Hand-over after the visit to the gift-shop chain.

They want a small alloy toy robot for the counter, for children of three and up. It is an impulse buy, so it has to be cheap to make. They expect 200,000 a year.

- **Display:** each robot stands in a cell of their tray, 65 mm wide and 50 mm deep, with 130 mm of height, arms down and facing forward.
- **Feel:** it should feel like metal when picked up, so 90 to 150 g with cells.
- **Posing:** eleven joints, set by hand: neck, shoulders, elbows, hips, knees and ankles. They must stay where the child leaves them, also with a 20 g toy in an outstretched hand. The head and the arms should go right round. Elbows should bend at least 75 degrees, knees at least 50.
- **Stance:** it must stand on a slope of 10 degrees, as on a cushion or a tilted book.
- **Play:** a press on the head wakes it. Eyes and a smile light up on a face that is plain and dark when off. It speaks phrases, repeats what the child says, and reacts to a stroke on the head.
- **Power:** at least an hour of play from cells that a parent can buy and change.
- **Rough use:** it lives indoors, gets dropped, and gets leaned on. The head must take a push of 50 N on the crown or the face. Limbs will be tugged, and must not break.
- **Safety:** EN 71-1 and EN IEC 62115. The cells must sit behind a cover that opens only with a tool, and whatever fastens the cover must stay with it.

Nothing is settled on how it is built or who makes it.

The designer's answer:

**Where the metal goes, and where the wires don't**

Two demands pull on the layout. The robot must feel like metal, and it must stand on a 10 degree slope. The head must also turn without end while something in the robot lights up and talks.

I put all the electrics in the head. In the torso they would need wires through a neck that turns for ever, and they would not fit: the torso is 26 mm wide outside and about 24 inside, while the board wants 26 mm. So the head is large, 42 mm high and about 41 deep, on a small body. The robot is 115 mm tall.

A zinc head would be a mistake. Its skin is roughly 50 cm² at 1.5 mm, so 7.5 cm³. That is 8 g in ABS and 50 g in zinc, all of it at the top, and it would take an estimated 124 g robot to 166 g, past the 150 g limit. Metal would also screen the touch sensor. The head is ABS. The metal goes into torso and feet, which I put at about 74 g together. In plastic the robot would weigh some 62 g and miss the 90 g floor.

The feet do most for the stance. With zinc feet of about 25 g each, I estimate the centre of mass at 44 mm above the floor. The heels bear 14 mm behind the hips' line. Allowing 3 mm for the weight at the back of the head, it tips at atan(11/44), about 14 degrees.

At this volume zinc is die-cast, and it fills walls of 0.9 mm in the feet and 1.0 to 1.3 mm in the torso. Aluminium would give well under half the weight. The torso splits into front and rear, each foot into outer and inner, so that each seam passes through the joints the halves close on. Spigots locate the halves and thread-forming screws hold them. The castings are tumbled and painted.

**Eleven joints that stay put**

There are no motors, so friction must hold every pose.

- Shoulder: 20 g at 30 mm asks 5.9 N mm, plus about 0.4 for the arm.
- Elbow: the same toy at 17 mm asks 3.3 N mm.
- Hip: a 25 g foot about 40 mm away asks 10 N mm with the leg level.
- Knee: about 6 N mm.
- Ankle: standing on both feet, the robot tips once its 124 g bear on the toes, 20 mm ahead, so each ankle is asked at most 12 N mm.
- Neck: pressing the 2.2 N wake switch, 7.8 mm ahead of the ball, asks 17 N mm.

The simple way is a plastic ball or pin gripped by plastic. A moulding error of 0.1 mm then decides between loose and jammed. I let rubber make the pressure. At elbows and knees an O-ring of 1.5 mm cord lies in the tongue and the pin squeezes it by 0.375 mm all round. An error of 0.1 mm on diameter changes that by an eighth, and the fork carries no preload. Neck and ankles have 7 and 6 mm acetal balls with a ring in a groove just beyond the equator. These rings are squeezed by only about 0.2 mm, so they will vary more.

Shoulders and hips are where a child tugs. A rigid capture would pass the tug to a stem of 3 or 3.5 mm. Here the balls, 5 and 6 mm, snap into soft TPU linings with three braking ribs and a lip. I estimate that they go on with 45 and 60 N, and that a forced limb lets go before the stem yields. It can be pushed back on. Loose, an arm is a small part, so the pack must carry the warning against use under three.

With a friction of 0.6 the slip torques sum to about 50 N mm at neck, hips and ankles, 45 at knees, 35 at shoulders and 20 at elbows. Each is at least nearly three times its need, but these are sums and need testing.

Neck post, hip bar, shoulder studs and shin links are acetal, which takes the press fits and the snapping. Post and hip bar have eyes pressed on the torso's spigots, and the bosses close 0.1 mm tighter than the eyes are thick, so the roots can't rock.

If someone leans on the tilted crown with 50 N, the lever about the neck ball is 38.5 × sin 15°, or 10 mm, which makes 500 N mm. The ring takes 50. The head then rests on the rim of the torso's collar, 7 mm off the axis, which gives the other 450 with 64 N. That leaves the post a pull of about 14 N and the ring's 50 N mm, not the whole 500. A push on the face with only the body held is harder: 50 N at 17 mm above the ball makes 850 N mm, so the rim presses with about 115 N and pulls the post as hard. The post and the lip round its ball must be worked out for that before release.

**A face, a voice and three small cells**

AAA cells are 44.5 mm long, and the head is at most 39 mm inside in width or height. Three LR44 cells stacked crosswise take 16.2 mm and give 4.5 V. I reckon on 17 mA in the mean and 45 mA on peaks. Part-used cells at 3.9 V and 15 ohm then still give 3.2 V. At that drain I count on only 30 mAh, which is 30/17, or 1.8 hours.

The face is a smoked polycarbonate window, so it stays black until lit. Behind it are a frosted film and a black ABS baffle with two eye arches and a smile. The board stands upright behind the baffle. A push on the face passes through baffle and board to four posts of the rear shell, 0.1 mm behind. At 50 N each carries 12.5 N on average. The board's narrow top covers the upper two by only some 2.2 mm² each, which makes about 6 MPa.

The 20 mm speaker sits behind nine holes in the back, the microphone in the left ear. A copper foil under the crown senses the stroke. The wake button travels 0.25 mm and is then flush, so a fall on the crown lands on the shell and not on the switch.

The battery door has two hooks and one captive screw. A snap latch would be cheaper but opens without a tool. The screw's thread is 1.7 mm and the door's hole 1.4: it is driven through once, and its 1.2 mm neck then slides freely.

Seven leads of 0.6 mm are soldered. The four to the rear shell are 60 to 70 mm long, so that both shells can lie side by side. A moulded clip holds them off the seam, and none leaves the head.

**Tools and order of closing**

At 200,000 a year every plastic piece but the die-cut film is moulded, with draft and walls mostly of 1.1 to 1.5 mm. Shins and forearm cuffs are bonded half shells over a link and a spine, so they hide the hinges and give the knee and elbow stops. Contacts are stamped from spring steel. O-rings, pins, screws, cells, speaker, microphone and switch are bought.

The head is built first and closes round the neck post with four screws. The post then goes on the front torso half, followed by studs and hip bar, and the rear half shuts with two screws. Finished limbs snap on from the sides, then the cells go in. A parent services only the cells. Bonded limbs can't be reopened.

**Against the brief**

- Tray cell: met in size, at about 58 × 44 × 115 mm in 65 × 50 × 130. Arms hanging straight down would meet the thighs, so they have to stand about 30 degrees forward. That misses "arms down", and I would ask the chain whether they accept it in their tray.
- Mass: 124 g by estimate, inside the band; to be weighed.
- Eleven joints: met. Elbows bend 90 degrees where 75 are asked, knees 60 where 50 are. With the arm held forward, the elbow bends that far only once the arm is spread clear of the head.
- Head right round: met, as the neck has neither stop nor wire, as long as no arm is raised beside it.
- Arms right round: missed with the arm close to the body, since a raised arm meets the wide head and a hanging hand the thigh; spread outward first, it goes round. That is the price of the big head and the close-set limbs. The cure is a new layout with the shoulders further out and a narrower head and legs, since arms that clear the present ears would make the robot about 71 mm wide, too much for the 65 mm cell. I would first ask the chain whether arms that must be spread to go round will do.
- Holding poses and the 20 g toy: to be tested; the sums give margin.
- Slope of 10 degrees: about 14 by estimate; to be tested.
- Light, speech, repeating and touch: provided for, but the model's board still has no LEDs or chips. They have to be chosen to run on the cells' 3.2 V less the drop of a diode against reversed cells; to be tested.
- An hour of play: 1.8 hours by estimate; to be tested. On the shortest cells the contact force halves, from 3.4 to 1.7 N.
- 50 N on crown or face, drops and tugs: to be tested.
- Tool-only cover with a captive fastener: met. The two standards are to be tested.
- Cheap: not costed. The piece count, the hand-soldered leads and a board of separate chips are where I would look first.

One more compromise: the soles are under 3 mm apart, so the ankles turn their full 20 degrees only with the legs spread a little.

The model that follows still has the close-set shoulders and the present head and legs, not the narrower ones. Both answers about the arms must be in before it is released, since a no to either changes the layout and with it the torso's dies.

design.py (build123d, millimetres) builds the pieces and their assembly, and ends with product, the parts list, where each made piece names the folder of its shop programs. Its other words: bodies: what moves as one, the first standing still; joins: how the copies of a body hold; joints: a tree, each at 0 in the pose drawn; holds_by: the pair that keeps a setting, or hand, or load; stops: copies that meet at the end of a range; cables: drawn only; order: each copy with the way it comes from, and how far; show: about six seconds of the product at work; yearly: how many are made in a year; spec: the ratings, loads, sizes and flows of such a product; turn: leaves its place by turning; drives: what moves each axis; tools: tool points with their payload. Part 1 of 2:

FILE: design.py
"""A pocket toy with a die-cast torso and feet, eleven hand-posed joints, a lit face and a voice."""

import functools
import math
from bisect import bisect
from itertools import accumulate, pairwise

from build123d import *


# The robot faces -y. Its left is +x.
LEFT, RIGHT, FRONT, REAR, OUTER, INNER = 1, -1, -1, 1, 1, -1
ALONG_X, ALONG_Y, ALONG_Z = Plane.YZ, Plane((0, 0, 0), (-1, 0, 0), (0, 1, 0)), Plane.XY
DRAFT, SKIN_DRAFT, PIN_DRAFT, DIE_DRAFT = 1, 1.5, 0.75, 2

# Skeleton
HEAD_Z, NECK_Z, TORSO_Z = 92, 76.5, 57
SHOULDER_X, SHOULDER_Z, ELBOW_DROP = 18, 68, 13
HIP_X, HIP_Z = 13.5, 46
LEG_X, LEG_Y, KNEE_Z, ANKLE_Z = 15, -2, 30, 13.8

HEAD_TURN, TOE_OUT = -6, 3
ARM_SWING, ARM_SPREAD = {LEFT: 92, RIGHT: 86}, {LEFT: 3, RIGHT: 0}

# Working ranges
NECK_TILT, SPREAD_MAX, ARM_TWIST, ELBOW_MAX = 15, 60, 8, 90
HIP_FORWARD, HIP_BACK, HIP_OUT, HIP_TWIST, KNEE_MAX, ANKLE_TILT, ANKLE_TURN = 60, 20, 25, 10, 60, 20, 20

# Balls, pins and screws
BALL_D, STEM_D, SMALL_BALL_D, SMALL_STEM_D, ROOT_D, BALL_CORE_D, SMALL_BALL_CORE_D = 6, 3.5, 5, 3, 4, 2, 1.4
NECK_BALL_D, NECK_STEM_D, NECK_ROOT_D = 7, 4.4, 5
PLAY, SEAT_PLAY, NIP, LEAD_IN = 0.2, 0.1, 0.1, 0.4  # moulded faces that run, seats that two halves close on, seats that bite, and chamfers
# Neck, ankles, knees and elbows are braked by an O-ring (NBR, 70 Shore A) that is squeezed all round between a ball or pin and its seat, so that
# no fork or shell has to bear its force. At a friction of 0.6 they slip at about 50, 50, 45 and 20 N mm
CORD, SQUEEZE, GROOVE_W = 1.5, 0.25, 1.9  # the hinges' squeeze is a share of the cord
RING_SINK, STRETCH, GROOVE_TAPER = CORD / 2, 0.3, 10  # a ball's ring lies just beyond the equator, on a floor that narrows toward the pole
RING_BORE, ANKLE_RING_BORE, ELBOW_RING_BORE = 4.5, 3.5, 2.5  # neck and knees share the first
BALL_LIFT, RING_RAMP, RING_RAMP_ANGLE = 0.19, 0.5, 35  # the ring lifts its ball against the lip
SOCKETS = {"neck": (NECK_BALL_D, RING_BORE, 6, 32, 4.6), "ankle": (BALL_D, ANKLE_RING_BORE, 5.2, 24, 3.2)}  # ball, ring, lip, the mouth's flare, far opening
SOCKET_BACK, SOCKET_WALL, NECK_SOCKET_W, NECK_SLOT, ANKLE_SOCKET_W = 3.2, 1.4, {FRONT: 9.8, REAR: 12}, (0.3, 1.6), 8.4
# Shoulders and hips snap into a lining of 85 Shore A (20 MPa). Three ribs brake them to about 35 and 50 N mm. The lip behind the ball
# only touches it; it goes on with 45 and 60 N, and lets go of a limb that is forced before the stem yields
LINING_T, GRIP, RIBS, RIB_ARC, LIP_BACK, LINING_KEY_W, LINING_KEY_H = 0.7, 0.2, 3, 30, 0.35, 1.4, 0.45
HIP_LINING, HIP_LIP, SHOULDER_LINING, SHOULDER_LIP = (-2.2, 0.6), 0.35, (-1.9, 1.6), 0.4
ELBOW_PIN_D, ELBOW_PIN_L, ELBOW_EYE_D, KNEE_PIN_D, KNEE_PIN_L, KNEE_EYE_D, TONGUE_T = 3, 6.5, 7.6, 5, 8, 9.6, 3
PIN_WALL, PIN_HEAD_T, PIN_NOSE, KNURL_H, KNURL_L = 0.5, 0.4, 0.8, 0.1, 1.3
SCREW_D, SCREW_L, PILOT_D, CLEAR_D, SPIGOT_D, BOSS_D, WELL_D, WELL_BOSS_D = 2, 6, 1.6, 2.2, 3.6, 4.4, 4.1, 6.4
SMALL_SCREW_D, SMALL_SCREW_L, SMALL_PILOT_D, SMALL_CLEAR_D, SMALL_SPIGOT_D, SMALL_BOSS_D, SMALL_WELL_D, SMALL_WELL_BOSS_D = 1.7, 5, 1.35, 1.9, 2.9, 3.6, 3.5, 5.3
WELL_FLOOR, SPIGOT_L, ZINC_PILOT_D, SMALL_ZINC_PILOT_D = 1.4, 1, 1.8, 1.5
DOOR_SCREW_L, DOOR_THREAD_L, DOOR_NECK_D, DOOR_HOLE_D = 8.5, 3.4, 1.2, 1.4  # the captive screw backs out by more than its thread is long
PEG_D, PEG_BOSS_D, BOND_GAP = 2, 4, 0.15

# Head, about the axis of its ears. Outlines are right halves from bottom to top; "full" is for the sides, below and above.
HEAD_WALL = 1.5
BAND = [(0, -15.4), (6, -15.1), (10.5, -13.8), (13.3, -10.5), (14.5, -4), (15.1, 5), (15.2, 13), (14.6, 17.6), (12.8, 20.8), (9.5, 22.4), (5, 22.9), (0, 23)]
CHEEKS = [(0, -19), (5, -18.6), (10, -17.2), (14.2, -14.6), (17.2, -10.3), (18.6, -4), (19.3, 3), (19.2, 9), (18.2, 13.8), (15.3, 17), (10, 18.6), (0, 19)]
BAND_DEPTH, BAND_FULL = {FRONT: 19.8, REAR: 21}, {FRONT: (4.6, 4.2, 2.6), REAR: (4.6, 3.8, 3.3)}
CHEEK_DEPTH, CHEEK_FULL = {FRONT: 16.3, REAR: 18.4}, {FRONT: (3, 3.8, 3.2), REAR: (4.4, 2.6, 4.2)}
TEMPLE_X, TEMPLE_LEAN = 16.4, 3.5
CHIN_GROOVE_W, CHIN_GROOVE_DEPTH, CHIN_GROOVE_Z = 0.9, 0.35, -15.6
HEAD_SCREWS = [(x * side, z) for x, z in ((12, 14), (8.8, -13)) for side in (LEFT, RIGHT)]
HEAD_PILOT_DEPTH = 8

EAR = [(0, -12.8), (5, -12.4), (9.6, -10.9), (13, -7.6), (14.7, -3), (15, 6.6), (13.5, 11), (9, 13.2), (0, 13.6),
       (-4.5, 13.2), (-8.2, 11.8), (-10.3, 8.6), (-11.1, 1), (-10.4, -7.6), (-8.2, -11), (-4.3, -12.5)]
EAR_H, EAR_FULL = 2.5, (2.4, 2.4, 2.4)
EAR_BOSS = [(1, 0), (1, 7.9), (4.1, 5.9), (4.2, 5.1), (6.2, 4.4), (6.6, 3.7), (6.6, 3), (6.2, 2.8), (6.2, 2.3), (6.7, 2), (6.8, 0)]
HORN_W, HORN_T, HORN_Z = 2.8, 1.3, 14.6
HORN_RELIEF = 0.25  # over the head's gate
EAR_HUB, EAR_FLANGE, EAR_FLANGE_T = 9, 11.6, 1
MIC_D, MIC_H, MIC_SEAT, MIC_HOLE_D = 6, 2.7, 5.2, 1  # 6 mm electret capsule

WINDOW_W, WINDOW_H, WINDOW_R, WINDOW_Z, WINDOW_SUNK = 20.6, 25.4, 4.6, 1.6, 0.25
WINDOW_BACK, WINDOW_RIM, TAB_T, TAB_OUT, TAB_H, TAB_RISE = -14, 1.2, 1, 1.2, 3.4, 4.4
DIFFUSER_T = 0.2
EYE_X, EYE_Z, EYE_R, EYE_LEG, SMILE_Z, SMILE_W, SMILE_SAG, STROKE = 4.3, 8.3, 1.7, 1.3, -3.6, 6.4, 1.1, 1.1
BAFFLE_T, BAFFLE_WALL, BAFFLE_W, BAFFLE_LOW, BAFFLE_HIGH = 1, 1.3, 19.6, -9.5, 12
BAFFLE_PEG_X, BAFFLE_PEG_D, BAFFLE_PAD_Y, BAFFLE_EAR_H, BAFFLE_EAR_T = 12.1, 1.6, -11.2, 4, 1.2
BOARD_Y, BOARD_T, BOARD_W, BOARD_LOW = -7, 1, 26, -9.4
BOARD_NECK_W, BOARD_STEP, BOARD_SCREW_X, BOARD_BOSS_D = 17, 10.4, 7.2, 3.6
BACKSTOP_X, BACKSTOP_Z, BACKSTOP_W, BACKSTOP_H = 8.3, (15.5, -9), 1.8, 2.4
PAD_X, PAD_DRILL = 11.3, 0.7
PADS = {"plus": (-PAD_X, -7.6), "minus": (-PAD_X, -5), "speaker a": (-PAD_X, -2.4), "speaker b": (-PAD_X, 0.2),
        "touch": (-PAD_X, 8.4), "mic": (PAD_X, 5.6), "mic ground": (PAD_X, 8.4)}
LEAD_D, LEAD_CLIP_Z, LEAD_CLIP_GAP, LEAD_CLIP_T, LEAD_CLIP_W, LEAD_CLIP_Y = 0.6, -7, 1.1, 1.1, 2.4, -0.6
SWITCH_Z, SWITCH_W, SWITCH_L, SWITCH_H, KEY_W, KEY_H, KEY_OUT, KEY_TRAVEL = 14.4, 3.5, 2.9, 1.35, 1.7, 0.8, 0.65, 0.25  # side-push switch
OVERTRAVEL = 0.3  # left under the button's flange when the switch has closed
BUTTON_Y, BUTTON_D = -7.8, 3.6
BUTTON_FLANGE_W, BUTTON_FLANGE_L, BUTTON_FLANGE_T, BUTTON_LIFT, NOSE_D, NOSE_L = 8, 4.6, 1.1, 0.15, 1, 0.6
BUTTON_LEG_X, BUTTON_LEG_W, BUTTON_LEG_L = 3.4, 1, 1.4
FOIL_W, FOIL_L, FOIL_T, FOIL_Y, FOIL_Z, FOIL_SLOPE = 14, 3.8, 0.1, -2.4, 20.6, 3

CELL_D, CELL_H, CELLS, CELL_Y, CELL_Z = 11.6, 5.4, 3, 10.9, -2.8  # IEC LR44
BAY_L, BAY_W, BAY_FLOOR, BAY_FLOOR_T, BAY_WALL, CELL_STOP = 19.6, 12, 5, 1.2, 1.9, 1.5
DOOR_Y, DOOR_LAP, DOOR_WALL, DOOR_SCREW_Z, DOOR_EAR_D, DOOR_SEAT = 16.8, 0.7, 1.4, 6.6, 5.6, 18.2
HOOK_X, HOOK_W, HOOK_L, HOOK_T = 2.7, 2.2, 1.2, 1.1
CONTACT_T, CONTACT_W, CONTACT_L, CONTACT_SLOT, CONTACT_LAP, LUG_W, LUG_L, LUG_HOLE_D, LUG_HOLE_AT, BARB = 0.25, 9.2, 11.6, 0.6, 0.7, 2.2, 5.5, 0.9, -4.4, 0.15
# Each leaf follows 1.2 mm. With its rails it gives 2.8 N/mm: 3.4 N on cells 5.4 high, and 1.7 N on cells 5.0 high
LEAF_W, LEAF_TIP_W, LEAF_L, LEAF_ROOT, LEAF_SLIT, LEAF_R, LEAF_FREE = 3.6, 2.2, 8, 10.4, 0.5, 1, 9
SPEAKER_D, SPEAKER_H, SPEAKER_Y, SPEAKER_Z, SPEAKER_RING_D = 20, 4, 3, 7.5, 22.6
SOUND_HOLE_D, SOUND_PITCH, SOUND_ROWS = 1.3, 3, ((12, 5), (14.5, 4))

# Torso, about its middle
TORSO_WALL = {FRONT: 1.3, REAR: 1}
TORSO = [(0, -14.5), (4, -13.8), (6.8, -11.6), (8.8, -8.2), (10.9, -4), (12.6, 0.5), (13.1, 4.5), (12.4, 8.5), (10.3, 12), (7.2, 14.2), (3.5, 15), (0, 15.1)]
TORSO_DEPTH, TORSO_FULL, TORSO_POLE = {FRONT: 14, REAR: 11.5}, {FRONT: (2.7, 2.7, 2.5), REAR: (2.8, 2.7, 2.8)}, {FRONT: -1, REAR: 2}
PLATE = [(0, -8.7), (3.4, -8.9), (6, -8.9), (7.9, -6.3), (9.4, -2.6), (8.9, 1.5), (8, 4.7), (6, 5.9), (0, 6.1)]
PLATE_PROUD, PLATE_SUNK, FIELD_W, FIELD_H, FIELD_Z, FIELD_PROUD = 0.7, 0.4, 9.6, 8.6, -1.7, 0.25
PLATE_PEG_X, PLATE_PEG_Z, PLATE_PAD_Y, STAKE_D, STAKE_H = 5.4, -0.5, -10.2, 3.2, 0.7
PLATE_RIM = [(-8, 1.3), (-10.3, 0), (-20, 0.2)]  # bevelled where it is let in
BIB_W, BIB_Z, BIB_SUNK = 7.2, 7.4, 0.3
COLLAR_D, COLLAR_Z, COLLAR_FLARE, COLLAR_FALL = 14, 15.05, 15, {FRONT: 4.2, REAR: 0.6}  # the tilted head stops on its rim
CROTCH_W, CROTCH_Z, CROTCH_PROUD, VENT_W, VENT_PITCH, VENT_Z = 11.4, -9.5, 0.45, 0.6, 1.7, -13
YOKE_X, YOKE_Z, YOKE_LEAN = 12, 9.3, 25
YOKE = [(0, -4.5), (5.6, -4.5), (5.1, -1.2), (4.4, -0.9), (4.1, -0.15), (0, 0)]
TORSO_SCREW_Z, EYE_T, EYE_D, NECK_EYE_W, NECK_EYE_L, TORSO_PILOT_DEPTH = (7, -6.3), 2.4, 6.6, 8, 11, 3.8
STUD_BOSS_D, STUD_BOSS_X, STUD_BOSS_TAPER = 5.7, 11.6, 3
STUD_GROOVE_X, STUD_GROOVE_W, STUD_WAIST, STUD_END_X = 6.6, 1.6, 2.4, 5
NECK_TAPER_END, HIP_TAPER_END, STUD_TAPER_END = 4.2, 4.5, 5.6  # from the ball's centre

# Arm, hanging along -z from the shoulder's centre, its outer side to +x
BARREL = [(-4.3, 0), (-4.3, 4), (-3.5, 4.7), (-2, 5.05), (-1.6, 5.1), (-1.4, 5.45), (0, 5.6), (1.8, 5.4), (2.7, 4.7), (2.7, 0)]
CAP_D, CAP_H, CAP_END_D, CAP_BOSS_D = 8, 1.7, 6.4, 4.2
PASSAGE_D, PASSAGE_FLARE, STEM_SLOT_W, STEM_SLOT_FLARE = 5.6, 18, 3.6, 15
ARM_W = 5.4
CUFF = [(0, -24.8), (2.8, -24.7), (4.9, -23.6), (5.7, -20.5), (5.6, -16.5), (5.4, -12.5), (4.8, -9.7), (2.8, -8.3), (0, -8.1)]
CUFF_DEPTH, CUFF_FULL, CUFF_POLE, CUFF_WALL = 5, (3.5, 4, 4), -16, 1.1
BULGE = [(0, -24.2), (2.6, -24), (4.2, -22.6), (4.6, -19.3), (4.2, -16), (2.6, -14.6), (0, -14.4)]
BULGE_DEPTH, BULGE_FULL, BULGE_POLE = 6.6, (3.2, 3.6, 2.8), -19.8
CUFF_LINE_Z, CUFF_BROW_Z, CUFF_LINE_W, CUFF_LINE_DEPTH = -17.6, -12.4, 0.9, 0.25
ELBOW_FORK_W, ELBOW_FORK_R, SPINE_T, SPINE_W, CUFF_PEG_Z = 6.2, 2.8, 2.8, 4.8, -20.6
WRIST_Z, WRIST_BEND, HAND_W, FINGERS_W, THUMB_W = -24.6, 18, 9.2, 8.6, 4.2
PALM = [(-1.4, -1.1), (0.7, -4.4), (1.3, -7.4), (4.6, -8.4), (5, -4), (4.6, 0.8)]
KNUCKLE_W, KNUCKLE = 5.6, [(3, -0.8), (3, -6.8), (6, -5.6), (5.7, -0.8)]
CURL_AT, CURL_R, FINGER_T, CURL_FROM, CURL_TO, FINGER_PITCH = (-1, -4), 5.3, 2.5, -38, -118, 2.2
THUMB, THUMB_T = [(1.4, -2.2), (-1.9, -2.5), (-4, -4.1)], 2.3

# Thigh, about the hip's centre
THIGH = [(0, -4.8), (3, -4.3), (4.8, -2.2), (4.9, 0.6), (3.9, 3.5), (2.1, 5.3), (0, 5.8)]
THIGH_DEPTH, THIGH_FULL = {OUTER: 4.5, INNER: 3.7}, {OUTER: (2.4, 3, 1.8), INNER: (3.8, 3.6, 2.5)}
KNEE_BLOCK_L, KNEE_BLOCK_H, KNEE_BLOCK_Z, KNEE_BLOCK_R, KNEE_BLOCK_X = 10.4, 7.8, -6.3, 1.5, {OUTER: 5, INNER: 3.3}
KNEE_DISC_D, KNEE_DISC_Z, KNEE_DISC_X = 5.4, -6, {OUTER: 6.6, INNER: 5.2}
KNEECAP_W, KNEECAP_H, KNEECAP_PROUD = 4.6, 3.2, 0.6
HIP_CAP_D, HIP_CAP_Z, HIP_CAP_PROUD = 6, 1, 0.35
THIGH_CORE_D, KNEE_TONGUE_W = 3.2, 7

# Shin, about the knee
SHIN = [(0, -12.3), (4.5, -12.2), (8, -11.4), (9.8, -8.6), (10.2, -4), (9.8, 0.5), (9, 3.7), (7.2, 5.2), (3.5, 5.5), (0, 5.5)]
SHIN_DEPTH, SHIN_FULL, SHIN_POLE, SHIN_WALL = {FRONT: 9.3, REAR: 14.6}, {FRONT: (5, 4, 5), REAR: (4.5, 3, 1.6)}, {FRONT: -4, REAR: -7}, 1.3
GUARD_W, GUARD_H, GUARD_Z, GUARD_PROUD = 11.6, 15, -3, 0.7
GUARD_SLOTS, GUARD_SLOT_H = ((-8, 8), (-4.9, 6)), 1.1
SHIN_PAD, SHIN_PAD_PROUD = [(6.8, -2.2), (12, -2.2), (12, 3.4), (7.6, 3.4)], 0.55  # on each upper corner, beside the guard
ANKLE_COLLAR_D, ANKLE_COLLAR_Z = 5.4, -13.2
LINK_T, LINK_PEG_X, LINK_PEG_Z, LINK_BAR_W, LINK_BAR_T, LINK_BAR_END, CALF_GAP = 2.4, 5.5, -7.5, 6, 3.9, -10.6, 10.6
KNEE_FORK_W, KNEE_FORK_R, LINK_WING = 7, 3.9, 2.1
GATE_ROOM = 0.6  # under the knee's eye, for the stub of its gate

# Foot, about the floor under the ankle
SOLE = [(0, -20.5), (6, -19.2), (10.6, -14.5), (12.8, -7.5), (13.3, 0), (13, 8), (10.8, 13.6), (5.8, 16.2), (0, 16.7)]
FOOT_H, FOOT_FULL, FOOT_WALL = 15.7, (3, 3.1, 3.6), 0.9
WELT_H, WELT_PROUD, SOLE_EDGE = 3.4, 0.25, 0.7
TOE_CAP_W, TOE_CAP_L, TOE_CAP_AT, TOE_CAP_SLOPE, TOE_CAP_PROUD = 15, 14, (-9, 8), 55, 0.35
FOOT_SCREWS, FOOT_PILOT_DEPTH = ((-12.3, 4.6), (4.5, 4.6)), 3.8
HEEL_RING_AT, HEEL_RING_D, HEEL_RING_X = (3.8, 4.8), 5, 13.8
HEEL_ARCH_W, HEEL_ARCH_H, HEEL_ARCH_PROUD = 16, 11.5, 0.2


def tan(degrees):
    return math.tan(math.radians(degrees))


def whole(half):
    """A closed outline from its right half."""
    return [*half, *((-u, v) for u, v in half[-2:0:-1])]


def spaced(outline, inset=0.0, count=36):
    """Points at even steps on the smooth curve through an outline, moved inward by inset."""
    curve = Edge.make_spline([Vector(p) for p in outline], periodic=True)
    spots = [(curve.position_at(k / count), curve.tangent_at(k / count)) for k in range(count)]
    return [(p.X - inset * t.Y, p.Y + inset * t.X) for p, t in spots]


def loop(plane, points, height, arcs=2):
    """A smooth closed wire through evenly spaced points, at a height over the plane."""
    ring = [plane.from_local_coords((u, v, height)) for u, v in points] * 2
    way = lambda k: (8 * (ring[k + 1] - ring[k - 1]) - (ring[k + 2] - ring[k - 2])) / 12
    step = len(points) // arcs
    return Wire([Edge.make_spline(ring[k:k + step + 1], [way(k), way(k + step)], parameters=list(range(step + 1)), scale=False) for k in range(3, len(points) + 3, step)])


def dome(plane, outline, depth, full, pole=0.0, wall=0.0, sections=12):
    """A cushion lofted from an outline on the plane to its crown over (0, pole). full: 2 is elliptic, 5 nearly square. With wall: the room inside it."""
    points, way, depth = spaced(outline, wall), math.copysign(1, depth), abs(depth) - wall
    sizes = wide, low, high = max(u for u, v in points), pole - min(v for u, v in points), max(v for u, v in points) - pole
    mean = (depth + wide) / 2
    full = [1 / (0.5 - math.log2(((mean + wall) * 2 ** (0.5 - 1 / n) - wall) / mean)) for n in full]  # an even wall at the corners too
    left = lambda h, n, size: (1 - (h / depth) ** n) ** (1 / n) * (size - h * tan(SKIN_DRAFT))
    heights = [(depth - 0.02) * (1 - (1 - k / 500) ** 3) for k in range(501)]
    run = [0, *accumulate(math.dist(a, b) for a, b in pairwise((h, left(h, full[0], wide)) for h in heights))]
    wires = []
    for h in (heights[bisect(run, run[-1] * k / sections + 1e-9) - 1] for k in range(sections + 1)):
        side, below, above = (left(h, n, size) for n, size in zip(full, sizes))
        wires.append(loop(plane, [(u * side / wide, pole - below + (v - pole + low) * (below + above) / (low + high)) for u, v in points], way * h))
    return Solid.make_loft(wires)


def prism(plane, outline, rows, grow=0.0):
    """A smooth outline drawn straight through (height, inset) rows along the plane's normal."""
    return Solid.make_loft([loop(plane, spaced(outline, inset - grow), height, 4) for height, inset in rows], ruled=True)


def post(plane, at, d, start, end, draft=0.0):
    """A round boss or hole of diameter d at start, which widens toward end by draft (narrows, if negative)."""
    base, length = Plane(plane.from_local_coords((*at, start)), plane.x_dir, plane.z_dir * math.copysign(1, end - start)), abs(end - start)
    return Solid.make_cone(d / 2, d / 2 + length * tan(draft), length, base) if draft else Solid.make_cylinder(d / 2, length, base)


def block(plane, at, w, h, r, start, end, draft=0.0):
    """The same for a rectangle with corner radius r."""
    grow = abs(end - start) * tan(max(draft, 0))
    wide_end, slim_end = (end, start) if draft > 0 else (start, end)
    with BuildPart() as part:
        with BuildSketch(plane.offset(wide_end)), Locations(at):
            RectangleRounded(w + 2 * grow, h + 2 * grow, r + grow) if r else Rectangle(w + 2 * grow, h + 2 * grow)
        extrude(amount=abs(end - start), dir=plane.z_dir * (slim_end - wide_end), taper=abs(draft))
    return part.solid()


def ball_end(plane, ball_d, stem_d, taper_end, length, root_d=ROOT_D):
    """A ball at the plane's origin, on a stem along its normal that thickens to the root."""
    neck = math.sqrt(ball_d ** 2 - stem_d ** 2) / 2
    with BuildPart() as part:
        with BuildSketch(Plane(plane.origin, plane.z_dir, plane.y_dir)):
            with BuildLine():
                RadiusArc((-ball_d / 2, 0), (neck, stem_d / 2), ball_d / 2)
                Polyline((neck, stem_d / 2), (taper_end, root_d / 2), (length, root_d / 2), (length, 0), (-ball_d / 2, 0))
            make_face()
        revolve(axis=Axis(plane.origin, plane.z_dir))
    return part.solid()


def spigot(plane, at, d, start, end):
    """It locates the other half, and its chamfer finds the nest."""
    with BuildPart() as part:
        add(post(plane, at, d, start, end, -PIN_DRAFT))
        chamfer(faces().sort_by(Axis(plane.origin, plane.z_dir * (end - start)))[-1].edges(), LEAD_IN)
    return part.solid()


def ball_core(joint, z, way):
    """A hole in the pole of a ball at height z, which keeps it from sinking. The ball's stem points up (way = 1) or down."""
    return post(ALONG_Z, (0, 0), SOCKETS[joint][0] / 4, z + way * 1.5, z - way * 30, DRAFT)


def ring_groove(joint, z, way):
    """It carries the ball's O-ring, a little stretched. Its floor leans as the socket does, so that the squeezed ring has room to bulge."""
    ball_d, bore = SOCKETS[joint][:2]
    end = z - way * GROOVE_W
    return post(ALONG_Z, (0, 0), ball_d + 1, z, end) - post(ALONG_Z, (0, 0), bore + STRETCH, z, end, -GROOVE_TAPER)


def socket(joint, plane, z, way):
    """The room of a ball between two halves: its seat, the mouth with a lip all round, the far opening, and the ramp that takes the O-ring in as the halves close."""
    ball_d, _, lip_d, flare, far_d = SOCKETS[joint]
    middle, lip = z - way * BALL_LIFT, z + way * math.sqrt(ball_d ** 2 - lip_d ** 2) / 2
    seat = Solid.make_sphere((ball_d + PLAY) / 2, Plane((0, 0, middle), -plane.y_dir, plane.z_dir))
    mouth = post(ALONG_Z, (0, 0), lip_d - tan(flare), lip - way * 0.5, lip + way * 3.5, flare)
    ramps = [post(plane, (0, middle), ball_d + PLAY + 2 * RING_RAMP, 0, half * 1.2, -RING_RAMP_ANGLE).split(Plane((0, 0, z + way * 0.4), z_dir=(0, 0, -way))) for half in (1, -1)]
    return [seat, mouth, post(ALONG_Z, (0, 0), far_d, z, z - way * (SOCKET_BACK + 0.6)), *ramps]


def lining(ball_d, ends, lip):
    """A soft sleeve about x, as it is before the ball presses it: lead-in, lip, and ribs in a bore that clears the ball."""
    r, (front, back) = ball_d / 2, ends
    bore, crest = r + SEAT_PLAY / 2, -math.sqrt(r ** 2 - (r - lip) ** 2)
    with BuildPart() as part:
        with BuildSketch():
            Polygon((front, bore), (crest, r - lip), (crest + LIP_BACK, bore), (back, bore), (back, r + LINING_T), (front, r + LINING_T), align=None)
        revolve(axis=Axis.X)
        for k in range(RIBS):
            with BuildSketch(Plane(Rot(k * 360 / RIBS - 90 - RIB_ARC / 2, 0, 0))), Locations((crest, r - GRIP)):
                Rectangle(back - crest, 2 * GRIP, align=Align.MIN)
            revolve(axis=Axis.X, revolution_arc=RIB_ARC)
    return part.part


RING_X = (TONGUE_T - GROOVE_W) / 2  # from a tongue's middle to its O-ring's


def eye(at, x, pin_d):
    """A tongue's hole for the pin, and the recess in its outer face. The O-ring is tight in the recess and lies below the face; the pin squeezes it."""
    seat_d, face = pin_d + 2 * (1 - SQUEEZE) * CORD, x + TONGUE_T / 2
    return [post(ALONG_X, at, pin_d + PLAY, x - 3, x + 3), post(ALONG_X, at, seat_d, face - GROOVE_W, face), post(ALONG_X, at, seat_d, face - 0.3, face, 30)]


def well(plane, at, way, face=0.0, spigot_d=SPIGOT_D, clear_d=CLEAR_D, well_d=WELL_D):
    """What a screw needs in the half that takes its head: a nest for the other half's spigot, a clearance hole and a well."""
    nest, seat = face + SPIGOT_L + 0.15, face + SPIGOT_L + WELL_FLOOR
    return [post(plane, at, spigot_d + PLAY, way * (face - 0.5), way * nest),
            post(plane, at, clear_d, way * (nest - 0.5), way * (seat + 0.5)),
            post(plane, at, well_d, way * seat, way * 24, PIN_DRAFT)]


# ---------------------------------------------------------------- Head

TEMPLE = Pos(TEMPLE_X, 0, 0) * Rot(0, TEMPLE_LEAN, 0)
FOIL_SEAT = Plane(Pos(0, FOIL_Y, FOIL_Z) * Rot(FOIL_SLOPE, 0, 0))
NECK_DROP, BUTTON_FOOT = NECK_Z - HEAD_Z, SWITCH_Z + SWITCH_L / 2 + KEY_OUT
BUTTON_SEAT = BUTTON_FOOT + NOSE_L + BUTTON_FLANGE_T + BUTTON_LIFT
BOARD_HIGH = BUTTON_FOOT + NOSE_L - KEY_TRAVEL - OVERTRAVEL
DOOR_PILOT_Y = DOOR_SEAT - DOOR_SCREW_L + DOOR_THREAD_L
DOOR_BOSS_Y = DOOR_PILOT_Y - DOOR_THREAD_L - 0.6
DOOR_W, DOOR_H = BAY_L + 2 * DOOR_LAP, BAY_W + 2 * DOOR_LAP
WINDOW_TABS = [(0, WINDOW_Z + way * TAB_RISE) for way in (1, -1)]
SOUND_HOLES = [((k - (count - 1) / 2) * SOUND_PITCH, z) for z, count in SOUND_ROWS for k in range(count)]


def band(half, wall=0.0):
    """The middle of the head: face bezel, crown and back."""
    return dome(ALONG_Y, whole(BAND), half * BAND_DEPTH[half], BAND_FULL[half], 0, wall)


def cheeks(half, wall=0.0):
    return dome(ALONG_Y, whole(CHEEKS), half * CHEEK_DEPTH[half], CHEEK_FULL[half], 0, wall)


@functools.cache
def head_body(half, wall=0.0):
    """Band and cheeks as one, with a flat on each temple for the ear cap."""
    with BuildPart() as body:
        add(band(half, wall))
        add(cheeks(half, wall))
        temple = Plane(TEMPLE * Pos(-wall, 0, 0) * Rot(0, 0, half * 0.6) * Rot(0, 90, 0))
        split(bisect_by=temple, keep=Keep.BOTTOM)
        split(bisect_by=Plane((-temple.origin.X, *tuple(temple.origin)[1:]), z_dir=(-temple.z_dir.X, *tuple(temple.z_dir)[1:])), keep=Keep.BOTTOM)
    return body.solid()


def head_seam_cuts():
    """What both shells have along their seam: the neck's socket and a notch for each ear's hub."""
    notch = TEMPLE * block(ALONG_X, (0, 0), EAR_HUB + PLAY, EAR_HUB + PLAY, 2, -HEAD_WALL - 1, 1)
    return [*socket("neck", ALONG_Y, NECK_DROP, -1), notch, mirror(notch, Plane.YZ, mode=Mode.PRIVATE)]


def neck_rib(half):
    """It carries half of the neck's socket. A slot cores it out between the lip and the O-ring's track."""
    width, (high, low) = NECK_SOCKET_W[half], NECK_SLOT
    rib = block(ALONG_Y, (0, NECK_DROP + SOCKET_BACK - 5), width, 10, 1.5, 0, half * 24, PIN_DRAFT)
    return rib - block(ALONG_Y, (0, NECK_DROP - (high + low) / 2), width - 2 * SOCKET_WALL, low - high, 0, 0, half * 24, -0.5)


def window_shape(inset, start, end, draft=0.0):
    return block(ALONG_Y, (0, WINDOW_Z), WINDOW_W - 2 * inset, WINDOW_H - 2 * inset, WINDOW_R - inset, start, end, draft)


def button_hole(top=26):
    return post(ALONG_Z, (0, BUTTON_Y), BUTTON_D + PLAY, BUTTON_SEAT - 0.5, top, PIN_DRAFT)


def make_head_front():
    far = -24
    with BuildPart() as room:
        add(head_body(FRONT, HEAD_WALL))
        add(neck_rib(FRONT), mode=Mode.SUBTRACT)
        add([post(ALONG_Y, at, BOSS_D, 0, far, PIN_DRAFT) for at in HEAD_SCREWS], mode=Mode.SUBTRACT)
        add([block(ALONG_Y, (x + math.copysign(0.9, x), z - 2.5), 1.6, 5, 0, 0, far, PIN_DRAFT) for x, z in HEAD_SCREWS if z < 0], mode=Mode.SUBTRACT)  # ties to the wall
        # Seats for the window's tabs, the baffle's ears, the button and the touch foil
        add(block(ALONG_Y, (0, WINDOW_Z), 30, 2 * TAB_RISE + TAB_H + 1, 0, WINDOW_BACK - TAB_T, far, DRAFT), mode=Mode.SUBTRACT)
        add(block(ALONG_Y, (0, WINDOW_Z), 34, BAFFLE_EAR_H, 0, BAFFLE_PAD_Y, far, DRAFT), mode=Mode.SUBTRACT)
        add(block(ALONG_Y, (0, BUTTON_SEAT + 3), BUTTON_D + 2.4, 6, 0, BUTTON_Y + BUTTON_D / 2 + 1.2, far, PIN_DRAFT), mode=Mode.SUBTRACT)
        add(block(FOIL_SEAT, (0, -5), FOIL_W + 1, FOIL_L + 12, 0, 0, 4, 30), mode=Mode.SUBTRACT)
    with BuildPart() as part:
        add(head_body(FRONT))
        groove = block(ALONG_Y, (0, CHIN_GROOVE_Z - 3), CHIN_GROOVE_W, 6, 0, 0, far, DRAFT) - cheeks(FRONT, CHIN_GROOVE_DEPTH)
        add(groove, mode=Mode.SUBTRACT)
        add(room.part, mode=Mode.SUBTRACT)
        add(window_shape(0, BAFFLE_PAD_Y + 0.5, far, -PIN_DRAFT), mode=Mode.SUBTRACT)
        add([post(ALONG_Y, (side * BAFFLE_PEG_X, WINDOW_Z), BAFFLE_PEG_D, BAFFLE_PAD_Y - 0.2, BAFFLE_PAD_Y + 1.6) for side in (LEFT, RIGHT)])
        add([spigot(ALONG_Y, at, SPIGOT_D, 0, SPIGOT_L) for at in HEAD_SCREWS])
        add([post(ALONG_Y, at, PILOT_D, SPIGOT_L, -HEAD_PILOT_DEPTH, -PIN_DRAFT) for at in HEAD_SCREWS], mode=Mode.SUBTRACT)
        add(button_hole(), mode=Mode.SUBTRACT)
        add(head_seam_cuts(), mode=Mode.SUBTRACT)
    return part.part


def door_shape(grow, start, end, draft):
    """The battery door's outline, with the ear for its screw."""
    plate = block(ALONG_Y, (0, CELL_Z), DOOR_W + 2 * grow, DOOR_H + 2 * grow, 1.2 + grow, start, end, draft)
    return plate + block(ALONG_Y, (0, DOOR_SCREW_Z - DOOR_EAR_D / 2), DOOR_EAR_D + 2 * grow, 2 * DOOR_EAR_D + 2 * grow, DOOR_EAR_D / 2 + grow - 0.3, start, end, draft)


def hook_slots():
    return [block(ALONG_Y, (side * HOOK_X, CELL_Z - BAY_W / 2 - 0.9), HOOK_W + 0.3, 2.4, 0, DOOR_Y + HOOK_T + 0.15, 2, PIN_DRAFT) for side in (LEFT, RIGHT)]


def back_openings():
    """The cell bay, the door's recess, the pilot of its screw under a funnel into which the thread backs out, and the sound holes.
    The contacts stand in grooves, whose shoulders stop the cells in a fall."""
    return [block(ALONG_Y, (0, CELL_Z), BAY_L - 2 * CELL_STOP, BAY_W, 0.4, BAY_FLOOR, 24, PIN_DRAFT),
            block(ALONG_Y, (0, CELL_Z), BAY_L - CONTACT_SLOT, CONTACT_W - 2 * CONTACT_LAP, 0, BAY_FLOOR, 24, PIN_DRAFT),
            *(block(ALONG_Y, (side * (BAY_L - CONTACT_SLOT) / 2, CELL_Z), CONTACT_SLOT, CONTACT_W + PLAY, 0, BAY_FLOOR, DOOR_Y + 0.5, 0.5) for side in (LEFT, RIGHT)),
            door_shape(0.12, DOOR_Y, 24, 2),
            post(ALONG_Y, (0, DOOR_SCREW_Z), SMALL_PILOT_D, DOOR_PILOT_Y + 0.5, DOOR_BOSS_Y, -PIN_DRAFT),
            post(ALONG_Y, (0, DOOR_SCREW_Z), SMALL_SCREW_D + 2 * PLAY, DOOR_PILOT_Y, DOOR_Y + 0.5, 8),
            *(post(ALONG_Y, at, SOUND_HOLE_D, DOOR_Y - 2, 24, DRAFT) for at in SOUND_HOLES)]


def backstops(end):
    """Four posts behind the board. They shut in window, baffle and board, and take a push or a fall on the face."""
    tip = BOARD_Y + BOARD_T + SEAT_PLAY
    return [block(ALONG_Y, (side * BACKSTOP_X, z), BACKSTOP_W, BACKSTOP_H, 0.5, tip, end, 0.5) for side in (LEFT, RIGHT) for z in BACKSTOP_Z]


def make_head_rear():
    far = 24
    with BuildPart() as ring:
        add(post(ALONG_Y, (0, SPEAKER_Z), SPEAKER_RING_D, SPEAKER_Y - 2, far, PIN_DRAFT))
        add(post(ALONG_Y, (0, SPEAKER_Z), SPEAKER_D + 0.2, 0, SPEAKER_Y), mode=Mode.SUBTRACT)
        add(post(ALONG_Y, (0, SPEAKER_Z), SPEAKER_D - 1, 0, far, -PIN_DRAFT), mode=Mode.SUBTRACT)
    with BuildPart() as room:
        add(head_body(REAR, HEAD_WALL))
        add(neck_rib(REAR), mode=Mode.SUBTRACT)
        add(ring.part, mode=Mode.SUBTRACT)
        add(backstops(far), mode=Mode.SUBTRACT)
        add(block(ALONG_Y, (0, CELL_Z), BAY_L + 2 * BAY_WALL, BAY_W + 2 * BAY_WALL, 2, BAY_FLOOR - BAY_FLOOR_T, far, PIN_DRAFT), mode=Mode.SUBTRACT)
        add(block(ALONG_Y, (0, DOOR_SCREW_Z - 2), DOOR_EAR_D + 2.4, DOOR_EAR_D + 6.4, 3.6, DOOR_Y - 1.5, far, PIN_DRAFT), mode=Mode.SUBTRACT)
        add(block(ALONG_Y, (0, DOOR_SCREW_Z - 1.5), DOOR_EAR_D - 0.6, DOOR_EAR_D + 2.4, 2.4, DOOR_BOSS_Y, DOOR_Y, PIN_DRAFT), mode=Mode.SUBTRACT)
        clip = [(side * (LEAD_CLIP_GAP + LEAD_CLIP_T) / 2, LEAD_CLIP_Z) for side in (LEFT, RIGHT)]  # it keeps the leads off the seam and their pull off the lugs
        add([block(ALONG_Y, at, LEAD_CLIP_T, LEAD_CLIP_W, 0.4, BAY_FLOOR, LEAD_CLIP_Y, -0.5) for at in clip], mode=Mode.SUBTRACT)
        for x, z in HEAD_SCREWS:
            tied = (x + math.copysign(2, x), z) if z > 0 else (x, z - 2)
            add(block(ALONG_Y, tied, WELL_BOSS_D + 4 * (z > 0), WELL_BOSS_D + 4 * (z < 0), 3, 0, far, PIN_DRAFT), mode=Mode.SUBTRACT)
    with BuildPart() as part:
        add(head_body(REAR))
        add(room.part, mode=Mode.SUBTRACT)
        add(backstops(0))
        add([cut for at in HEAD_SCREWS for cut in well(ALONG_Y, at, REAR)], mode=Mode.SUBTRACT)
        add(head_seam_cuts(), mode=Mode.SUBTRACT)
        add(back_openings(), mode=Mode.SUBTRACT)
        add(hook_slots(), mode=Mode.SUBTRACT)
        lug_slots = [block(ALONG_Y, (side * (BAY_L / 2 - 0.5), CELL_Z), 1, LUG_W + PLAY, 0, BAY_FLOOR - 2, BAY_FLOOR + 1) for side in (LEFT, RIGHT)]
        add(lug_slots, mode=Mode.SUBTRACT)
    return part.part


def make_battery_door():
    with BuildPart() as pocket:
        add(block(ALONG_Y, (0, CELL_Z), DOOR_W - 2.4, DOOR_H - 2.4, 0.8, DOOR_Y, 24, -DRAFT))
        add(band(REAR, DOOR_WALL), mode=Mode.INTERSECT)
        add(block(ALONG_Y, (0, CELL_Z), 30, 1, 0, DOOR_Y, 24, DRAFT), mode=Mode.SUBTRACT)  # the rib that keeps the cells down
    with BuildPart() as part:
        add(door_shape(0, DOOR_Y, 24, -DRAFT))
        add(band(REAR), mode=Mode.INTERSECT)
        add(pocket.part, mode=Mode.SUBTRACT)
        add([block(ALONG_Y, (side * HOOK_X, CELL_Z - DOOR_H / 2 - 0.2), HOOK_W, 2 * HOOK_L - 0.4, 0.5, DOOR_Y, DOOR_Y + HOOK_T) for side in (LEFT, RIGHT)])
        add(post(ALONG_Y, (0, DOOR_SCREW_Z), DOOR_HOLE_D, DOOR_Y, 24), mode=Mode.SUBTRACT)  # the screw's thread is driven through it once, and can't fall back
        add(post(ALONG_Y, (0, DOOR_SCREW_Z), SMALL_WELL_D, DOOR_SEAT, 24, DRAFT), mode=Mode.SUBTRACT)
    return part.part


@functools.cache
def ear_cap():
    with BuildPart() as part:
        add(dome(ALONG_X, EAR, EAR_H, EAR_FULL))
        with BuildSketch():
            Polygon(*EAR_BOSS, align=None)
        revolve(axis=Axis.X)
        add(block(ALONG_X, (0, HORN_Z - 2), HORN_W, 6, 1.1, HORN_RELIEF, HORN_T, -5))
        # Hub and flange, trapped in the head's seam, and the pocket for a microphone
        add(block(ALONG_X, (0, 0), EAR_HUB, EAR_HUB, 2, -HEAD_WALL - PLAY - 0.1, 0))
        add(block(ALONG_X, (0, 0), EAR_FLANGE, EAR_FLANGE, 2.5, -HEAD_WALL - PLAY - EAR_FLANGE_T, -HEAD_WALL - PLAY))
        add(post(ALONG_X, (0, 0), MIC_D + BOND_GAP, MIC_SEAT, -4, DRAFT), mode=Mode.SUBTRACT)
    return part.part


def make_left_ear_cap():
    with BuildPart() as part:
        add(ear_cap())
        add(post(ALONG_X, (0, 0), MIC_HOLE_D, MIC_SEAT, 8), mode=Mode.SUBTRACT)
    return part.part


def mirrored(shape):
    with BuildPart() as part:
        add(shape)
        mirror(about=Plane.YZ, mode=Mode.REPLACE)
    return part.part


def make_right_ear_cap():
    return mirrored(ear_cap())


def make_face_window():
    with BuildPart() as part:
        add(window_shape(0.1, WINDOW_BACK, -24, -DRAFT))
        add(band(FRONT, WINDOW_SUNK), mode=Mode.INTERSECT)
        add([block(ALONG_Y, at, WINDOW_W + 2 * TAB_OUT, TAB_H, 0.5, WINDOW_BACK, WINDOW_BACK - TAB_T) for at in WINDOW_TABS])
        add(window_shape(WINDOW_RIM + 0.1, WINDOW_BACK, -24, -DRAFT) & band(FRONT, WINDOW_SUNK + 1.3), mode=Mode.SUBTRACT)
    return part.part


def make_diffuser():
    """Frosted film between the window and the baffle."""
    with BuildPart() as part:
        with BuildSketch():
            RectangleRounded(WINDOW_W - 0.4, WINDOW_H - 0.4, WINDOW_R - 0.2)
        extrude(amount=DIFFUSER_T)
    return part.part


def make_light_baffle():
    """It lets the light out as two eyes and a smile, keeps the window in and carries the board. Its back is."""
    face = WINDOW_BACK + DIFFUSER_T
    back, middle, high = face + BAFFLE_T, (0, (BAFFLE_LOW + BAFFLE_HIGH) / 2), BAFFLE_HIGH - BAFFLE_LOW
    screws = [(side * BOARD_SCREW_X, WINDOW_Z) for side in (LEFT, RIGHT)]
    with BuildPart() as part:
        add(window_shape(0.2, face, back))
        add(block(ALONG_Y, middle, BAFFLE_W, high, 3, back, BOARD_Y, -DRAFT))
        add(block(ALONG_Y, (0, WINDOW_Z), WINDOW_W - 0.4, BAFFLE_EAR_H, 0, back, BAFFLE_PAD_Y))
        add(block(ALONG_Y, (0, WINDOW_Z), 2 * BAFFLE_PEG_X + 4, BAFFLE_EAR_H, 1.5, BAFFLE_PAD_Y, BAFFLE_PAD_Y + BAFFLE_EAR_T))
        add(block(ALONG_Y, middle, BAFFLE_W - 2 * BAFFLE_WALL, high - 2 * BAFFLE_WALL, 3 - BAFFLE_WALL, back, BOARD_Y, DRAFT), mode=Mode.SUBTRACT)
        add([post(ALONG_Y, at, BOARD_BOSS_D, BOARD_Y, back, DRAFT) for at in screws])
        add([post(ALONG_Y, at, SMALL_PILOT_D, BOARD_Y, face, -PIN_DRAFT) for at in screws], mode=Mode.SUBTRACT)
        add([post(ALONG_Y, (side * BAFFLE_PEG_X, WINDOW_Z), BAFFLE_PEG_D + BOND_GAP, face, BOARD_Y) for side in (LEFT, RIGHT)], mode=Mode.SUBTRACT)
        with BuildSketch(ALONG_Y.offset(face)):
            for x in (EYE_X, -EYE_X):
                with BuildLine(mode=Mode.PRIVATE) as stroke:
                    Line((x - EYE_R, EYE_Z - EYE_LEG), (x - EYE_R, EYE_Z))
                    ThreePointArc((x - EYE_R, EYE_Z), (x, EYE_Z + EYE_R), (x + EYE_R, EYE_Z))
                    Line((x + EYE_R, EYE_Z), (x + EYE_R, EYE_Z - EYE_LEG))
                SlotArc(stroke.wire(), STROKE)
            SlotArc(Edge.make_three_point_arc((-SMILE_W / 2, SMILE_Z), (0, SMILE_Z - SMILE_SAG), (SMILE_W / 2, SMILE_Z)), STROKE)
        extrude(amount=BAFFLE_T, dir=ALONG_Y.z_dir, mode=Mode.SUBTRACT)
    return part.part


def board_outline():
    with BuildSketch() as outline:
        with BuildLine():
            half = [(BOARD_W / 2, BOARD_LOW), (BOARD_W / 2, BOARD_STEP), (BOARD_NECK_W / 2, BOARD_STEP), (BOARD_NECK_W / 2, BOARD_HIGH)]
            FilletPolyline(*half, *((-x, z) for x, z in half[::-1]), radius=1, close=True)
        make_face()
    return outline.face()


def make_board():
    """Its parts face the baffle."""
    with BuildPart() as part:
        with BuildSketch():
            add(board_outline())
            with Locations((BOARD_SCREW_X, WINDOW_Z), (-BOARD_SCREW_X, WINDOW_Z)):
                Circle(SMALL_CLEAR_D / 2, mode=Mode.SUBTRACT)
            with Locations(*PADS.values()):
                Circle(PAD_DRILL / 2, mode=Mode.SUBTRACT)
        extrude(amount=BOARD_T)
    return part.part


def make_switch():
    with BuildPart() as part:
        Box(SWITCH_W, SWITCH_L, SWITCH_H, align=(Align.CENTER, Align.CENTER, Align.MIN))
        with Locations((0, SWITCH_L / 2, SWITCH_H / 2)):
            Box(KEY_W + 0.06, 2 * (1.2 + KEY_TRAVEL), KEY_H + 0.06, mode=Mode.SUBTRACT)
    return part.part


def make_switch_key():
    with BuildPart() as part:
        with Locations((0, SWITCH_L / 2 - 1.2, SWITCH_H / 2)):
            Box(KEY_W, 1.2 + KEY_OUT, KEY_H, align=(Align.CENTER, Align.MIN, Align.CENTER))
    return part.part


def make_button():
    """It rests on the switch's key by its nose, and is flush with the crown when pressed. Its flange keeps it in the head; two legs before the board clock it."""
    under = BUTTON_FOOT + NOSE_L
    with BuildPart() as part:
        add(post(ALONG_Z, (0, BUTTON_Y), BUTTON_D, under + BUTTON_FLANGE_T, 24, -PIN_DRAFT))
        add(Pos(0, 0, KEY_TRAVEL) * band(FRONT), mode=Mode.INTERSECT)
        fillet(faces().sort_by(Axis.Z)[-1].edges(), 0.4)
        # Flange, nose and legs
        add(block(ALONG_Z, (0, BUTTON_Y), BUTTON_FLANGE_W, BUTTON_FLANGE_L, 0.8, under, under + BUTTON_FLANGE_T))
        add(post(ALONG_Z, (0, BUTTON_Y), NOSE_D, BUTTON_FOOT, under, 12))
        add([block(ALONG_Z, (side * BUTTON_LEG_X, BOARD_Y - PLAY - BUTTON_LEG_W / 2), BUTTON_LEG_W, BUTTON_LEG_W, 0.2, under, under - BUTTON_LEG_L, -DRAFT) for side in (LEFT, RIGHT)])
    return part.part


def make_touch_foil():
    with BuildPart() as part:
        with BuildSketch():
            RectangleRounded(FOIL_W, FOIL_L, 1)
        extrude(amount=FOIL_T)
    return part.part


def leaf_angle():
    """How far a contact's leaf stands bent when the cells are in."""
    reach = (BAY_L - CELLS * CELL_H) / 2 - CONTACT_T + 0.04
    return round(math.degrees(math.asin(reach / LEAF_L)), 1)


def barb_outline():
    """Where the lug widens to bite into its slot in the bay's floor."""
    half = [(-0.4, LUG_W / 2 + BARB), (-BAY_FLOOR_T, LUG_W / 2)]
    return [*half, *((u, -v) for u, v in half[::-1])]


def contact_blank():
    """The flat contact: x runs from the bay's floor toward the door.."""
    with BuildSketch() as flat:
        with Locations((CONTACT_L / 2, 0)):
            RectangleRounded(CONTACT_L, CONTACT_W, 0.8)
        RectangleRounded(2 * LUG_L, LUG_W, 0.8)
        Polygon(*barb_outline(), align=None)
        with Locations((LUG_HOLE_AT, 0)):
            Circle(LUG_HOLE_D / 2, mode=Mode.SUBTRACT)
    return flat.face()


def leaf_outline(grow=0.0):
    """The tapered leaf in the flat."""
    tip = LEAF_ROOT - LEAF_L - grow
    return [(LEAF_ROOT, LEAF_W / 2 + grow), (tip, LEAF_TIP_W / 2 + grow), (tip, -LEAF_TIP_W / 2 - grow), (LEAF_ROOT, -LEAF_W / 2 - grow)]


def make_cell_contact():
    """Its barbed lug goes through the bay's floor, and stands clear of the plastic to be soldered.."""
    angle, t = leaf_angle(), CONTACT_T
    with BuildPart() as leaf:
        with BuildSketch(Plane.XZ):
            with BuildLine():
                bend = JernArc((LEAF_ROOT, t / 2), (-1, 0), LEAF_R + t / 2, -angle)
                PolarLine(bend @ 1, LEAF_L - bend.length, direction=bend % 1)
            trace(line_width=t)
        extrude(amount=LEAF_W, both=True)
        with BuildSketch():
            Polygon(*leaf_outline(), align=None)
        extrude(amount=3, both=True, mode=Mode.INTERSECT)
    with BuildPart() as part:
        with BuildSketch():
            add(contact_blank())
            Polygon(*leaf_outline(LEAF_SLIT), align=None, mode=Mode.SUBTRACT)
        extrude(amount=t)
        add(leaf.part)
    return part.part


def make_cell():
    with BuildPart() as part:
        Cylinder(CELL_D / 2, CELL_H - 0.3, align=(Align.CENTER, Align.CENTER, Align.MIN))
        fillet(part.edges().filter_by(GeomType.CIRCLE), 0.4)
        Cylinder(4.4, CELL_H, align=(Align.CENTER, Align.CENTER, Align.MIN))  # the minus cap
    return part.part


def make_speaker():
    with BuildPart() as part:
        with BuildSketch(Plane.XZ):
            Polygon((0, 0.6), (3, 0.6), (4, 1), (9, 0.4), (9, 0), (SPEAKER_D / 2, 0), (SPEAKER_D / 2, 2.2), (5.5, 2.6), (5.5, SPEAKER_H), (0, SPEAKER_H), align=None)
        revolve(axis=Axis.Z)
    return part.part


def make_microphone():
    with BuildPart() as part:
        Cylinder(MIC_D / 2, MIC_H, align=(Align.CENTER, Align.CENTER, Align.MIN))
        chamfer(part.edges().filter_by(GeomType.CIRCLE), 0.2)
    return part.part

# ---------------------------------------------------------------- Torso

STUD_Z, BAR_Z = SHOULDER_Z - TORSO_Z, HIP_Z - TORSO_Z
BOSS_FACE = (EYE_T - NIP) / 2  # the bosses clamp the eyes between them
PLATE_PEGS = [(side * PLATE_PEG_X, PLATE_PEG_Z) for side in (LEFT, RIGHT)]


@functools.cache
def torso_body(half, wall=0.0):
    return dome(ALONG_Y, whole(TORSO), half * TORSO_DEPTH[half], TORSO_FULL[half], TORSO_POLE[half], wall)


def yoke(half):
    """Half of the ring that faces the left shoulder."""
    with BuildPart() as part:
        with BuildSketch(Plane.XZ):
            with Locations(Pos(YOKE_X, YOKE_Z) * Rot(0, 0, YOKE_LEAN - 90)):
                Polygon(*YOKE, align=None)
        revolve(axis=Axis((YOKE_X, 0, YOKE_Z), (half, 0, half * tan(YOKE_LEAN))), revolution_arc=180)
    return part.solid() if part.part.center().Y * half > 0 else part.solid().mirror(Plane.XZ)


def collar():
    """The ring round the neck, before its top is cut."""
    return post(ALONG_Z, (0, 0), COLLAR_D - 2 * tan(COLLAR_FLARE), COLLAR_Z + 1, COLLAR_Z - 3, COLLAR_FLARE)


def crotch_pad(half):
    with BuildPart() as part:
        with BuildSketch(ALONG_Y):
            with Locations((0, CROTCH_Z)):
                Trapezoid(CROTCH_W, 8, 72, rotation=180, align=(Align.CENTER, Align.MIN))
            fillet(vertices().group_by(Axis.Y)[-1], 1)
            with Locations((0, VENT_Z - 3)), GridLocations(VENT_PITCH, 0, 3, 1):
                SlotOverall(6, VENT_W, rotation=90, mode=Mode.SUBTRACT)
        extrude(amount=20, dir=(0, half, 0))
        add(torso_body(half, -CROTCH_PROUD), mode=Mode.INTERSECT)
    return part.part


def torso_seam_cuts():
    """The seats of neck post, hip bar and shoulder studs. The screws draw them into the acetal by NIP, so that nothing rocks."""
    seat, groove_end = ROOT_D - NIP, STUD_GROOVE_X + STUD_GROOVE_W - PLAY
    return [post(ALONG_Z, (0, 0), NECK_ROOT_D - NIP, 12, 18),
            post(ALONG_X, (0, BAR_Z), seat, -12, 12),
            block(ALONG_X, (0, STUD_Z), ROOT_D + SEAT_PLAY, STUD_WAIST - NIP, 0, -groove_end - 0.1, groove_end + 0.1),
            *(post(ALONG_X, (0, STUD_Z), seat, side * groove_end, side * 16) for side in (LEFT, RIGHT))]


def torso_half(half, bosses):
    """A shell with its collar, its yokes and its crotch pad."""
    far = half * 20
    with BuildPart() as room:
        add(torso_body(half, TORSO_WALL[half]))
        add([block(ALONG_Y, (side * (STUD_GROOVE_X + 5), STUD_Z + 2), 10, 10, 1, 0, far, DRAFT) for side in (LEFT, RIGHT)], mode=Mode.SUBTRACT)
        add(bosses, mode=Mode.SUBTRACT)
    with BuildPart() as part:
        add(torso_body(half))
        add(collar().split(ALONG_Y, Keep.TOP if half == REAR else Keep.BOTTOM))
        split(bisect_by=Plane(Pos(0, 0, COLLAR_Z) * Rot(-half * COLLAR_FALL[half], 0, 0)), keep=Keep.BOTTOM)
        add([yoke(half), yoke(half).mirror(Plane.YZ)])
        bosses_out = [post(ALONG_X, (0, STUD_Z), STUD_BOSS_D, side * STUD_BOSS_X, side * STUD_GROOVE_X, STUD_BOSS_TAPER) for side in (LEFT, RIGHT)]
        add([boss.split(ALONG_Y, Keep.TOP if half == REAR else Keep.BOTTOM) for boss in bosses_out])
        add(crotch_pad(half))
        add(room.part, mode=Mode.SUBTRACT)
        add(torso_seam_cuts(), mode=Mode.SUBTRACT)
    return part.part


def plate_holes():
    return [post(ALONG_Y, at, PEG_D + PLAY, PLATE_PAD_Y, -20, DRAFT) for at in PLATE_PEGS]


def make_torso_front():
    bosses = [post(ALONG_Y, (0, z), BOSS_D, -BOSS_FACE, -20, DIE_DRAFT) for z in TORSO_SCREW_Z]
    pads = [post(ALONG_Y, at, STAKE_D + 1, PLATE_PAD_Y, -20, 5) for at in PLATE_PEGS]
    with BuildPart() as sunk:
        add(prism(ALONG_Y, whole(PLATE), [*PLATE_RIM[:2], (-20, -0.2)], 0.1))
        add(torso_body(FRONT, PLATE_SUNK), mode=Mode.SUBTRACT)
    with BuildPart() as part:
        add(torso_half(FRONT, bosses + pads))
        add(sunk.part, mode=Mode.SUBTRACT)
        add(block(ALONG_Y, (0, BIB_Z + 6), BIB_W, 12, 1.5, -2.4, -20, DRAFT) - torso_body(FRONT, BIB_SUNK) - collar(), mode=Mode.SUBTRACT)
        add([spigot(ALONG_Y, (0, z), SPIGOT_D, -BOSS_FACE, BOSS_FACE + SPIGOT_L) for z in TORSO_SCREW_Z])
        add([post(ALONG_Y, (0, z), ZINC_PILOT_D, BOSS_FACE + SPIGOT_L, -TORSO_PILOT_DEPTH, -PIN_DRAFT) for z in TORSO_SCREW_Z], mode=Mode.SUBTRACT)
        add(plate_holes(), mode=Mode.SUBTRACT)
    return part.part


def make_torso_rear():
    with BuildPart() as part:
        add(torso_half(REAR, [post(ALONG_Y, (0, z), WELL_BOSS_D, BOSS_FACE, 20, DIE_DRAFT) for z in TORSO_SCREW_Z]))
        add([cut for z in TORSO_SCREW_Z for cut in well(ALONG_Y, (0, z), REAR, BOSS_FACE)], mode=Mode.SUBTRACT)
    return part.part


def make_chest_plate(staked=True):
    """As moulded, its pegs stand out by what their staked heads take."""
    with BuildPart() as part:
        add(prism(ALONG_Y, whole(PLATE), PLATE_RIM))
        add(torso_body(FRONT, -PLATE_PROUD), mode=Mode.INTERSECT)
        add(block(ALONG_Y, (0, FIELD_Z), FIELD_W, FIELD_H, 1.5, -10, -20, -DRAFT) & torso_body(FRONT, -PLATE_PROUD - FIELD_PROUD))
        add(torso_body(FRONT, PLATE_SUNK - 0.04), mode=Mode.SUBTRACT)
        for at in PLATE_PEGS:
            add(post(ALONG_Y, at, PEG_D, -TORSO_DEPTH[FRONT] + 0.5, PLATE_PAD_Y + (0 if staked else STAKE_H * (STAKE_D / PEG_D) ** 2)))
            if staked:
                add(post(ALONG_Y, at, STAKE_D, PLATE_PAD_Y, PLATE_PAD_Y + STAKE_H))
    return part.part


def make_neck_post():
    """About its ball. Its eye is pressed on the torso's upper spigot."""
    drop = TORSO_Z + TORSO_SCREW_Z[0] - NECK_Z
    with BuildPart() as part:
        add(ball_end(Plane.YX, NECK_BALL_D, NECK_STEM_D, NECK_TAPER_END, -drop - WELL_BOSS_D / 2 - 0.5, NECK_ROOT_D))
        add(block(ALONG_Y, (0, drop), NECK_EYE_W, NECK_EYE_L, 2.5, -EYE_T / 2, EYE_T / 2))
        add(post(ALONG_Y, (0, drop), SPIGOT_D - NIP, -2, 2), mode=Mode.SUBTRACT)
        add([ring_groove("neck", 0, -1), ball_core("neck", 0, -1)], mode=Mode.SUBTRACT)
    return part.part


def make_hip_bar():
    """Its eye is pressed on the torso's lower spigot."""
    rise = TORSO_SCREW_Z[1] - BAR_Z
    with BuildPart() as part:
        add(ball_end(ALONG_X.offset(-HIP_X), BALL_D, STEM_D, HIP_TAPER_END, HIP_X))
        add(post(ALONG_X, (0, 0), BALL_CORE_D, -HIP_X - BALL_D / 2, 0.6 - HIP_X, -DRAFT), mode=Mode.SUBTRACT)
        mirror(about=Plane.YZ)
        add(block(ALONG_Y, (0, (rise + EYE_D / 2 - 1) / 2), EYE_D, rise + EYE_D / 2 + 1, 2.5, -EYE_T / 2, EYE_T / 2))
        add(post(ALONG_Y, (0, rise), SPIGOT_D - NIP, -2, 2), mode=Mode.SUBTRACT)
    return part.part
